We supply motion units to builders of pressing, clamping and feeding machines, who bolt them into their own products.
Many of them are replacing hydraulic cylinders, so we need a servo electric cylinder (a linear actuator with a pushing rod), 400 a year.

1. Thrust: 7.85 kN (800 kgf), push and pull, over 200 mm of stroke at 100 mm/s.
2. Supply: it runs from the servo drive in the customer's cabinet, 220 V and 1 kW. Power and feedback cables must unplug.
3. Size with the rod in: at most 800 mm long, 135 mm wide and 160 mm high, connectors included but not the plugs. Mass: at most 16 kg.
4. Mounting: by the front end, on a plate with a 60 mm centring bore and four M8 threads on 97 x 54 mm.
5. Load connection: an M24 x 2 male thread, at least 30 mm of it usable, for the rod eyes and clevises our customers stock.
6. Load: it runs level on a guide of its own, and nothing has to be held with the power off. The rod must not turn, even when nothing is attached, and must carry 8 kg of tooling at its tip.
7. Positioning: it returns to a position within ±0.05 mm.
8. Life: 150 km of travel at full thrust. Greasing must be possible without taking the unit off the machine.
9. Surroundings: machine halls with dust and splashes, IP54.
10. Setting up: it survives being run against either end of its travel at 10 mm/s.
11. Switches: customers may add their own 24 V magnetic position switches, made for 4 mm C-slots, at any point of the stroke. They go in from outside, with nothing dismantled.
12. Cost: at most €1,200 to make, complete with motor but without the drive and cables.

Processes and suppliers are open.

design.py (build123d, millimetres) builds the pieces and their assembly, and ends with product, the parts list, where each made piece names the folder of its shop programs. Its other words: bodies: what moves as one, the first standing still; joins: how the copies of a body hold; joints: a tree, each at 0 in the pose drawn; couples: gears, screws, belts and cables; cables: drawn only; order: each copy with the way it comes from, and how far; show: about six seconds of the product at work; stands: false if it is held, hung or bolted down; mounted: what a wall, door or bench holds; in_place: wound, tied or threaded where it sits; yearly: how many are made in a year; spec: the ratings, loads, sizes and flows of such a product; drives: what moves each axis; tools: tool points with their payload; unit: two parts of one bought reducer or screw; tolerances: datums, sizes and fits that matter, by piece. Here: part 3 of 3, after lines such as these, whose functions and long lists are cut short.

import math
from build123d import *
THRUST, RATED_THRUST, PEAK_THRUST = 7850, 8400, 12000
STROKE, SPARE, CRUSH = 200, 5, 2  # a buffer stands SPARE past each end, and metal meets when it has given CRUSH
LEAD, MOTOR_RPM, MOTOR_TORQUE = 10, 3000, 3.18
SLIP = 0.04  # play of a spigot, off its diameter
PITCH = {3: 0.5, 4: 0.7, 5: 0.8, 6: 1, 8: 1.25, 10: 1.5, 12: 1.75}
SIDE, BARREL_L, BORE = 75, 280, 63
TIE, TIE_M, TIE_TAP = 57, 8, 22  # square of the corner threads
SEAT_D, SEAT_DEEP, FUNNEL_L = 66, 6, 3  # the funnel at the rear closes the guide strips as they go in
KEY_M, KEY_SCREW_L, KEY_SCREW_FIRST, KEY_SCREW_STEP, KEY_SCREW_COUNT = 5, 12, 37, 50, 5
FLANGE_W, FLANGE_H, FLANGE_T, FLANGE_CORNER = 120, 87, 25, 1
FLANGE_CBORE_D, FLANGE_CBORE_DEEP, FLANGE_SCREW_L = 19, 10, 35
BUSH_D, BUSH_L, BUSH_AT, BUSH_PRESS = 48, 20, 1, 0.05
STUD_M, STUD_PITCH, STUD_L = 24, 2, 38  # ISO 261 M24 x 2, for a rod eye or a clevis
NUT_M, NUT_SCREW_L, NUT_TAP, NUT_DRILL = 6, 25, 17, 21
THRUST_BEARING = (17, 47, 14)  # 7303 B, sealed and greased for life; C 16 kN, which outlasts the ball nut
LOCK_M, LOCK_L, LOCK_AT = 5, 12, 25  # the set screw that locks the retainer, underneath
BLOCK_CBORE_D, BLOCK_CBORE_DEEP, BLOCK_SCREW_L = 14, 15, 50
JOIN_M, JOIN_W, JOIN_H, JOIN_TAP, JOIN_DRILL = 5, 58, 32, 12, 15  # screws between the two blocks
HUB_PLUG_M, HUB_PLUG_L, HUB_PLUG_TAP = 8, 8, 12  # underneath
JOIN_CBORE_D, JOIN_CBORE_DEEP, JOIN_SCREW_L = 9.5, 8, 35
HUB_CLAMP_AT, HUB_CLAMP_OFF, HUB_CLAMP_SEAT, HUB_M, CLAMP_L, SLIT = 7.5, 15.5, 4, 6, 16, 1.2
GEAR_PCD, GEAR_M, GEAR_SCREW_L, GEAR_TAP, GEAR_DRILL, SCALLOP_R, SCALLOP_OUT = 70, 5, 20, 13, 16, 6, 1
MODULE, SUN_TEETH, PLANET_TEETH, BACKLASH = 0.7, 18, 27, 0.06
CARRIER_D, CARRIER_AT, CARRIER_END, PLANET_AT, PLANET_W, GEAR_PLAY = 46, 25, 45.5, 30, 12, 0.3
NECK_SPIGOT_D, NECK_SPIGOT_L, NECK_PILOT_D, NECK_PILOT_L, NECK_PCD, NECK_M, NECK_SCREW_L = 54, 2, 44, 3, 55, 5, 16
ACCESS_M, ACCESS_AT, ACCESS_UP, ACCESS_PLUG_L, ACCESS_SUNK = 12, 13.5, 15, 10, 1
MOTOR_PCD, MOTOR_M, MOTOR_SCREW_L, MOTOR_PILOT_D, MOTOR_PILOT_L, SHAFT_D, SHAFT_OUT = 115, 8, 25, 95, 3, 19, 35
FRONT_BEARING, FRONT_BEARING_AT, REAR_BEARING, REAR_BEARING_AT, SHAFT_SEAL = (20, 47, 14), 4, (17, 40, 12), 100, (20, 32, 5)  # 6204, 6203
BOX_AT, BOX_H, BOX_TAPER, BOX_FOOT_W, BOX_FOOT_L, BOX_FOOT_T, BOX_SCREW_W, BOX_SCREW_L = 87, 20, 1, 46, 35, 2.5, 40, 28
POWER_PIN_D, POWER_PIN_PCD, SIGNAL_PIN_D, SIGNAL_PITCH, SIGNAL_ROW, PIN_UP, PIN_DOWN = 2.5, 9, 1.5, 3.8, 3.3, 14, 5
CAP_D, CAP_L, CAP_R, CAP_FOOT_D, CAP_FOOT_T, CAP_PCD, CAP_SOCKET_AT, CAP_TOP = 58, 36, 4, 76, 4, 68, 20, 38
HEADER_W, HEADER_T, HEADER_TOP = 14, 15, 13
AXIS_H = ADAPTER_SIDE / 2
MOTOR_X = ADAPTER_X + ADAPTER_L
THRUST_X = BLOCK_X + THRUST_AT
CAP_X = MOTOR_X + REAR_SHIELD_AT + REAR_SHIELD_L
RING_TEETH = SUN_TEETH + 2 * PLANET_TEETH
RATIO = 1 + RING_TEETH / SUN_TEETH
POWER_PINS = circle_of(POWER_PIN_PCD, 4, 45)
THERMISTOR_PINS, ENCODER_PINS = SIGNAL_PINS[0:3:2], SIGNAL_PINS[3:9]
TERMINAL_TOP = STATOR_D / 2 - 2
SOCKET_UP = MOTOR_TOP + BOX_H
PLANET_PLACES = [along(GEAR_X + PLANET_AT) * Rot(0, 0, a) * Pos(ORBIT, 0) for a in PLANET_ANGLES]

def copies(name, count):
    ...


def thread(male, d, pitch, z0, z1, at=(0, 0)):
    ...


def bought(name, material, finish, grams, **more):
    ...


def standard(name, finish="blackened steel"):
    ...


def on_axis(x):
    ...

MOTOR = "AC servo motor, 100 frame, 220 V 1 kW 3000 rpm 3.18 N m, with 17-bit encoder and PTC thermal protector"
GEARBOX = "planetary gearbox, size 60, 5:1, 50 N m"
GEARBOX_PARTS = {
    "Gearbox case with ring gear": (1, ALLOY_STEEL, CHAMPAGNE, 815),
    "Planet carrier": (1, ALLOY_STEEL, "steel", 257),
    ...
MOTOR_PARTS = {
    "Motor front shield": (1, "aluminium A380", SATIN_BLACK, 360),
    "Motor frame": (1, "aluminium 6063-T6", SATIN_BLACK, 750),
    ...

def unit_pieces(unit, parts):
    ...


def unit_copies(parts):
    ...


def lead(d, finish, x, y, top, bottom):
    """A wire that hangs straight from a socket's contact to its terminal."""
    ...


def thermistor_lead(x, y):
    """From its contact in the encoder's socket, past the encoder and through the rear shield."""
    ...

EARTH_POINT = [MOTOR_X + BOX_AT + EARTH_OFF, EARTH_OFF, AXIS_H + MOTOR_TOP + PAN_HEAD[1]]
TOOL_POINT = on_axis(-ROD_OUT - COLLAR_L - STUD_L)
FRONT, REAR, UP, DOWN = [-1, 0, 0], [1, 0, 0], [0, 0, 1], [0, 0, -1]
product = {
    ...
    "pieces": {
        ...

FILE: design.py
        "Key screw": standard(f"ISO4762 M{KEY_M}x{KEY_SCREW_L}"),
        "Flange screw": standard(f"ISO4762 M{TIE_M}x{FLANGE_SCREW_L}"),
        "Flange washer": standard(f"ISO7089 M{TIE_M}"),
        "Nut screw": standard(f"ISO7380 M{NUT_M}x{NUT_SCREW_L}"),
        "Block screw": standard(f"ISO4762 M{TIE_M}x{BLOCK_SCREW_L}"),
        "Hub screw": standard(f"ISO4762 M{HUB_M}x{CLAMP_L}"),
        "Block plug": standard(f"ISO4026 M{HUB_PLUG_M}x{HUB_PLUG_L}"),
        "Retainer lock screw": bought(f"brass-tipped set screw M{LOCK_M}x{LOCK_L}", "bolt steel 23MnB4", "blackened steel", 1.3, threads=[thread(True, LOCK_M, PITCH[LOCK_M], 0, -LOCK_L)]),
        "Housing screw": standard(f"ISO4762 M{JOIN_M}x{JOIN_SCREW_L}"),
        "Gearbox screw": standard(f"ISO4762 M{GEAR_M}x{GEAR_SCREW_L}", "zinc steel"),
        "Adapter screw": standard(f"ISO4762 M{NECK_M}x{NECK_SCREW_L}"),
        "Access plug": standard(f"ISO4026 M{ACCESS_M}x{ACCESS_PLUG_L}"),
        "Motor screw": standard(f"ISO4762 M{MOTOR_M}x{MOTOR_SCREW_L}"),
        **unit_pieces(GEARBOX, GEARBOX_PARTS),
        **unit_pieces(MOTOR, MOTOR_PARTS),
    },
    # The tip sleeve is free to turn, and balls, needles and their cages run at speeds of their own; each is listed with one neighbour
    "bodies": {
        "frame": ["Barrel-1"],
        "rod": ["Rod-1", "Rod end-1", "Piston-1", "Guide block-1", *copies("Guide strip", 2), "Magnet ring-1", "Ball nut-1", "Grease nipple-1", *copies("Nut screw", 6)],
        "screw": ["Ball screw-1", "Tip sleeve-1", "Tip stop-1", *copies("Thrust bearing inner ring", 2), "Spacer-1", "Locknut-1", "Screw key-1", "Screw hub-1", "Spider-1", "Gearbox hub-1",
                  *copies("Hub screw", 2), "Planet carrier-1", "Carrier circlip-1", "Gearbox key-1", *copies("Output bearing inner ring", 2), *copies("Planet pin", 3)],
        "rotor": ["Motor rotor-1", "Motor shaft-1", "Motor front bearing inner ring-1", "Motor rear bearing inner ring-1", "Encoder disc-1", "Sun shaft-1", "Sun circlip-1", "Input bearing inner ring-1", "Clamp screw-1"],
        **{f"planet {k}": [f"Planet gear-{k}", f"Needle cage-{k}"] for k in (1, 2, 3)},
    },
    # Thread locker holds the rod on the piston, the rod end, the tip stop and the nut and hub screws; key screws and plugs go in with sealant. All are listed as plain threads
    "joins": [
        ["Rod bush-1", "Front flange-1", "press"],
        ["Wiper-1", "Front flange-1", "press"],
        ["Front buffer-1", "Front flange-1", "glue"],
        ["Rear buffer-1", "Bearing block-1", "glue"],
        ["Magnet ring-1", "Piston-1", "glue"],
        *[[ring, "Piston-1", "snap"] for ring in copies("Guide strip", 2)],
        ["Screw hub-1", "Ball screw-1", "clamp"],
        ["Gearbox hub-1", "Planet carrier-1", "clamp"],
        ["Sun shaft-1", "Motor shaft-1", "clamp"],
    ],
    "joints": [
        {"name": "stroke", "type": "slide", "on": "frame", "moves": "rod", "at": on_axis(BUSH_AT + BUSH_L / 2), "axis": FRONT, "range": [0, STROKE]},
        {"name": "screw", "type": "hinge", "on": "frame", "moves": "screw", "at": on_axis(THRUST_X + THRUST_BEARING[2]), "axis": REAR},
        {"name": "rotor", "type": "hinge", "on": "frame", "moves": "rotor", "at": on_axis(MOTOR_X + FRONT_BEARING_AT + FRONT_BEARING[2] / 2), "axis": REAR},
        *[{"name": f"planet {k + 1}", "type": "hinge", "on": "screw", "moves": f"planet {k + 1}", "at": list((place * Pos(0, 0, PLANET_W / 2)).position), "axis": REAR} for k, place in enumerate(PLANET_PLACES)],
    ],
    "couples": [
        {"follows": "screw", "drive": "stroke", "ratio": 360 / LEAD, "between": ["Ball screw-1", "Ball nut-1"], "unit": True},
        {"follows": "rotor", "drive": "screw", "ratio": RATIO, "between": ["Sun shaft-1", "Planet carrier-1"], "unit": True},
        *[{"follows": f"planet {k}", "drive": "screw", "ratio": -RING_TEETH / PLANET_TEETH, "between": [f"Planet gear-{k}", "Planet carrier-1"], "unit": True} for k in (1, 2, 3)],
    ],
    "drives": [{"joint": "stroke", "by": ["Motor stator-1", "Motor rotor-1"], "rated": RATED_THRUST, "peak": PEAK_THRUST, "speed": MOTOR_RPM / RATIO * LEAD / 60}],
    "tools": [{"on": "Rod end-1", "at": TOOL_POINT, "payload_kg": 800}],
    # Supplies, all from the servo drive in its cabinet, which holds the fuses and the stop button's safe-torque-off input:
    #   U, V, W: 220 V three-phase, 7.3 A rated and 22 A peak -> power socket (25 A contacts) -> three 1.5 mm2 leads -> winding
    #   earth -> power socket -> 1.5 mm2 lead -> earth screw in the motor's frame; it starts at the socket's contact, like the others
    #   thermistor: the drive's 5 V sensing input -> encoder socket -> two leads through the rear shield -> PTC on the winding
    #   encoder: 5 V 0.2 A, ground, the serial pair and the backup cell's pair -> encoder socket -> six leads -> encoder board
    # No brake, fan or switch is fitted. The screw doesn't lock itself: a load that hangs or springs back takes the motor's braked version.
    # The drive's position limits end the travel, backed by optional 24 V switches that drop into the barrel's slots and are worked by the magnet ring;
    # the buffers are for homing and setting up at a tenth of full speed.
    "cables": [
        *[lead(2.6, f"{colour} plastic", MOTOR_X + BOX_AT - y, x, SOCKET_UP - PIN_DOWN, TERMINAL_TOP) for colour, (x, y) in zip(("red", "white", "black"), POWER_PINS)],
        {"d": 2.6, "finish": "green plastic", "through": [["frame", [MOTOR_X + BOX_AT - POWER_PINS[3][1], POWER_PINS[3][0], AXIS_H + SOCKET_UP - PIN_DOWN], DOWN], ["frame", EARTH_POINT, DOWN]]},
        *[thermistor_lead(*p) for p in THERMISTOR_PINS],
        *[lead(1.2, f"{colour} plastic", CAP_X + CAP_SOCKET_AT - y, x, CAP_TOP - PIN_DOWN, HEADER_TOP) for colour, (x, y) in zip(("red", "black", "blue", "white", "orange", "brown"), ENCODER_PINS)],
    ],
    "order": [
        {"group": "bearing unit", "steps": [
            {"put": ["Bearing block-1"]},
            {"put": ["Thrust bearing outer ring-1", "Thrust bearing inner ring-1"], "from": REAR, "travel": 70},
            {"put": ["Thrust bearing outer ring-2", "Thrust bearing inner ring-2"], "from": REAR, "travel": 60},
            {"put": ["Retainer-1"], "from": REAR, "travel": 40},
            {"put": ["Retainer lock screw-1"], "from": DOWN, "travel": 25},
            {"put": ["Rear buffer-1"], "from": FRONT, "travel": 20},
            {"put": ["O-ring-2"], "from": FRONT, "travel": 30},
        ]},
        {"group": "screw hub", "steps": [{"put": ["Screw hub-1"]}, {"put": ["Hub screw-1"], "from": DOWN, "travel": 40}]},
        {"group": "keyed barrel", "steps": [
            {"put": ["Barrel-1"]},
            {"put": ["Guide key-1"], "from": FRONT, "travel": BARREL_L},
            {"put": copies("Key screw", KEY_SCREW_COUNT), "from": UP, "travel": 20},
            {"put": ["Breather-1"], "from": DOWN, "travel": 15},
        ]},
        {"group": "front end", "steps": [
            {"put": ["Front flange-1"]},
            {"put": ["Rod bush-1"], "from": REAR, "travel": 40},
            {"put": ["Wiper-1"], "from": FRONT, "travel": 15},
            {"put": ["Front buffer-1"], "from": REAR, "travel": 20},
            {"put": ["O-ring-1"], "from": REAR, "travel": 15},
        ]},
        {"group": "gearbox hub", "steps": [{"put": ["Gearbox hub-1"]}, {"put": ["Hub screw-2"], "from": DOWN, "travel": 40}]},
        {"group": "gearbox", "steps": [
            {"put": unit_copies(GEARBOX_PARTS)},
            {"put": ["@gearbox hub"], "from": FRONT, "travel": 40},
            {"put": ["Spider-1"], "from": FRONT, "travel": 25},
        ]},
        {"put": ["Ball screw-1", "Ball nut-1"]},
        {"put": ["Grease nipple-1"], "from": DOWN, "travel": 15},
        {"put": ["Piston-1"], "from": FRONT, "travel": 300},
        {"put": copies("Nut screw", 6), "from": REAR, "travel": 100},
        {"put": ["Guide block-1"], "from": UP, "travel": 20},
        {"put": ["Magnet ring-1"], "in_place": "wound"},  # laid once round its groove, on its adhesive back
        {"put": ["Guide strip-1"], "from": FRONT, "travel": 280},
        {"put": ["Guide strip-2"], "from": REAR, "travel": 100},
        {"put": ["Tip sleeve-1"], "from": FRONT, "travel": 30},
        {"put": ["Tip stop-1"], "from": FRONT, "travel": 20},
        {"put": ["@bearing unit"], "from": REAR, "travel": 80},
        {"put": ["Spacer-1"], "from": REAR, "travel": 40},
        {"put": ["Locknut-1"], "from": REAR, "travel": 40},  # against a spanner on the tip stop
        {"put": ["Rod-1"], "from": FRONT, "travel": 260},
        {"put": ["Rod end-1"], "from": FRONT, "travel": 30},  # 80 N m on its flats, against the ball nut's flats, tighten both of the rod's joints at once
        {"put": ["Screw key-1"], "path": [[0, -6, 0], [30, 0, 0]]},
        {"put": ["@screw hub"], "from": REAR, "travel": 30},
        {"put": ["@keyed barrel"], "from": FRONT, "travel": 400},
        {"put": copies("Block screw", 4), "from": REAR, "travel": 80},
        {"put": ["@front end"], "from": FRONT, "travel": 120},  # bush and wiper pass over the rod end's collar
        {"put": copies("Flange washer", 4), "from": FRONT, "travel": 50},
        {"put": copies("Flange screw", 4), "from": FRONT, "travel": 80},
        {"put": ["Coupling housing-1"], "from": REAR, "travel": 30},
        {"put": copies("Housing screw", 4), "from": REAR, "travel": 50},
        {"put": ["@gearbox"], "from": REAR, "travel": 45},
        {"put": copies("Gearbox screw", 4), "from": REAR, "travel": 100},
        {"put": ["Block plug-1"], "from": DOWN, "travel": 20},  # once the screw hub, pushed home by the spider, is clamped through this hole
        {"put": ["Motor adapter-1"], "from": REAR, "travel": 30},
        {"put": copies("Adapter screw", 4), "from": REAR, "travel": 50},
        {"put": unit_copies(MOTOR_PARTS), "from": REAR, "travel": 45},
        {"put": copies("Motor screw", 4), "from": REAR, "travel": 170},
        {"put": ["Access plug-1"], "from": [0, -1, 0], "travel": 20},  # once the motor's shaft is clamped through this hole
    ],
    "show": [{"move": {"stroke": STROKE}, "seconds": 2.5}, {"move": {"stroke": STROKE * 0.4}, "seconds": 1.4}, {"move": {"stroke": STROKE * 0.7}, "seconds": 0.8}, {"move": {"stroke": 0}, "seconds": 1.6}],
    "tolerances": {
        "Bearing block": {"general": "ISO 2768-mK", "datums": [[SIDE / 2 - 2, 0, 0], [(SEAT_D - SLIP) / 2, 0, -1]], "features": [{"at": [THRUST_BEARING[1] / 2, 0, 0], "size": "H6", "position": 0.04, "ra": 0.8}]},
        "Front flange": {"general": "ISO 2768-mK", "datums": [[SIDE / 2, 0, FLANGE_T], [(SEAT_D - SLIP) / 2, 0, FLANGE_T + 1]], "features": [{"at": [BUSH_D / 2, 0, BUSH_AT + BUSH_L / 2], "size": "H7", "position": 0.04}]},
        "Barrel": {"general": "ISO 2768-mK", "datums": [[SIDE / 2 - 2, 0, BARREL_L], [SEAT_D / 2, 0, BARREL_L - SEAT_DEEP / 2]],
                   "features": [{"at": [BORE / 2, 0, BARREL_L / 2], "size": "H9", "position": 0.05, "ra": 0.8}, {"at": [SEAT_D / 2, 0, SEAT_DEEP / 2], "size": "H8", "position": 0.05}]},
    },
    "stands": False,
    "mounted": ["Front flange-1"],
    "spec": {
        "grams": 14000,
        "volts": 220,
        "watts": 1000,
        "ip": 54,
        "mates": [["Rod end-1", f"M{STUD_M}x{STUD_PITCH}"]],
        "loads": [{"on": "Rod end-1", "newtons": THRUST, "way": way, "at": TOOL_POINT} for way in (REAR, FRONT)],
        "work": [{"drive": "rotor", "by": "motor", "out": "stroke", "travel": STROKE, "newtons": THRUST, "rated": 1000 * MOTOR_TORQUE}],
    },
}
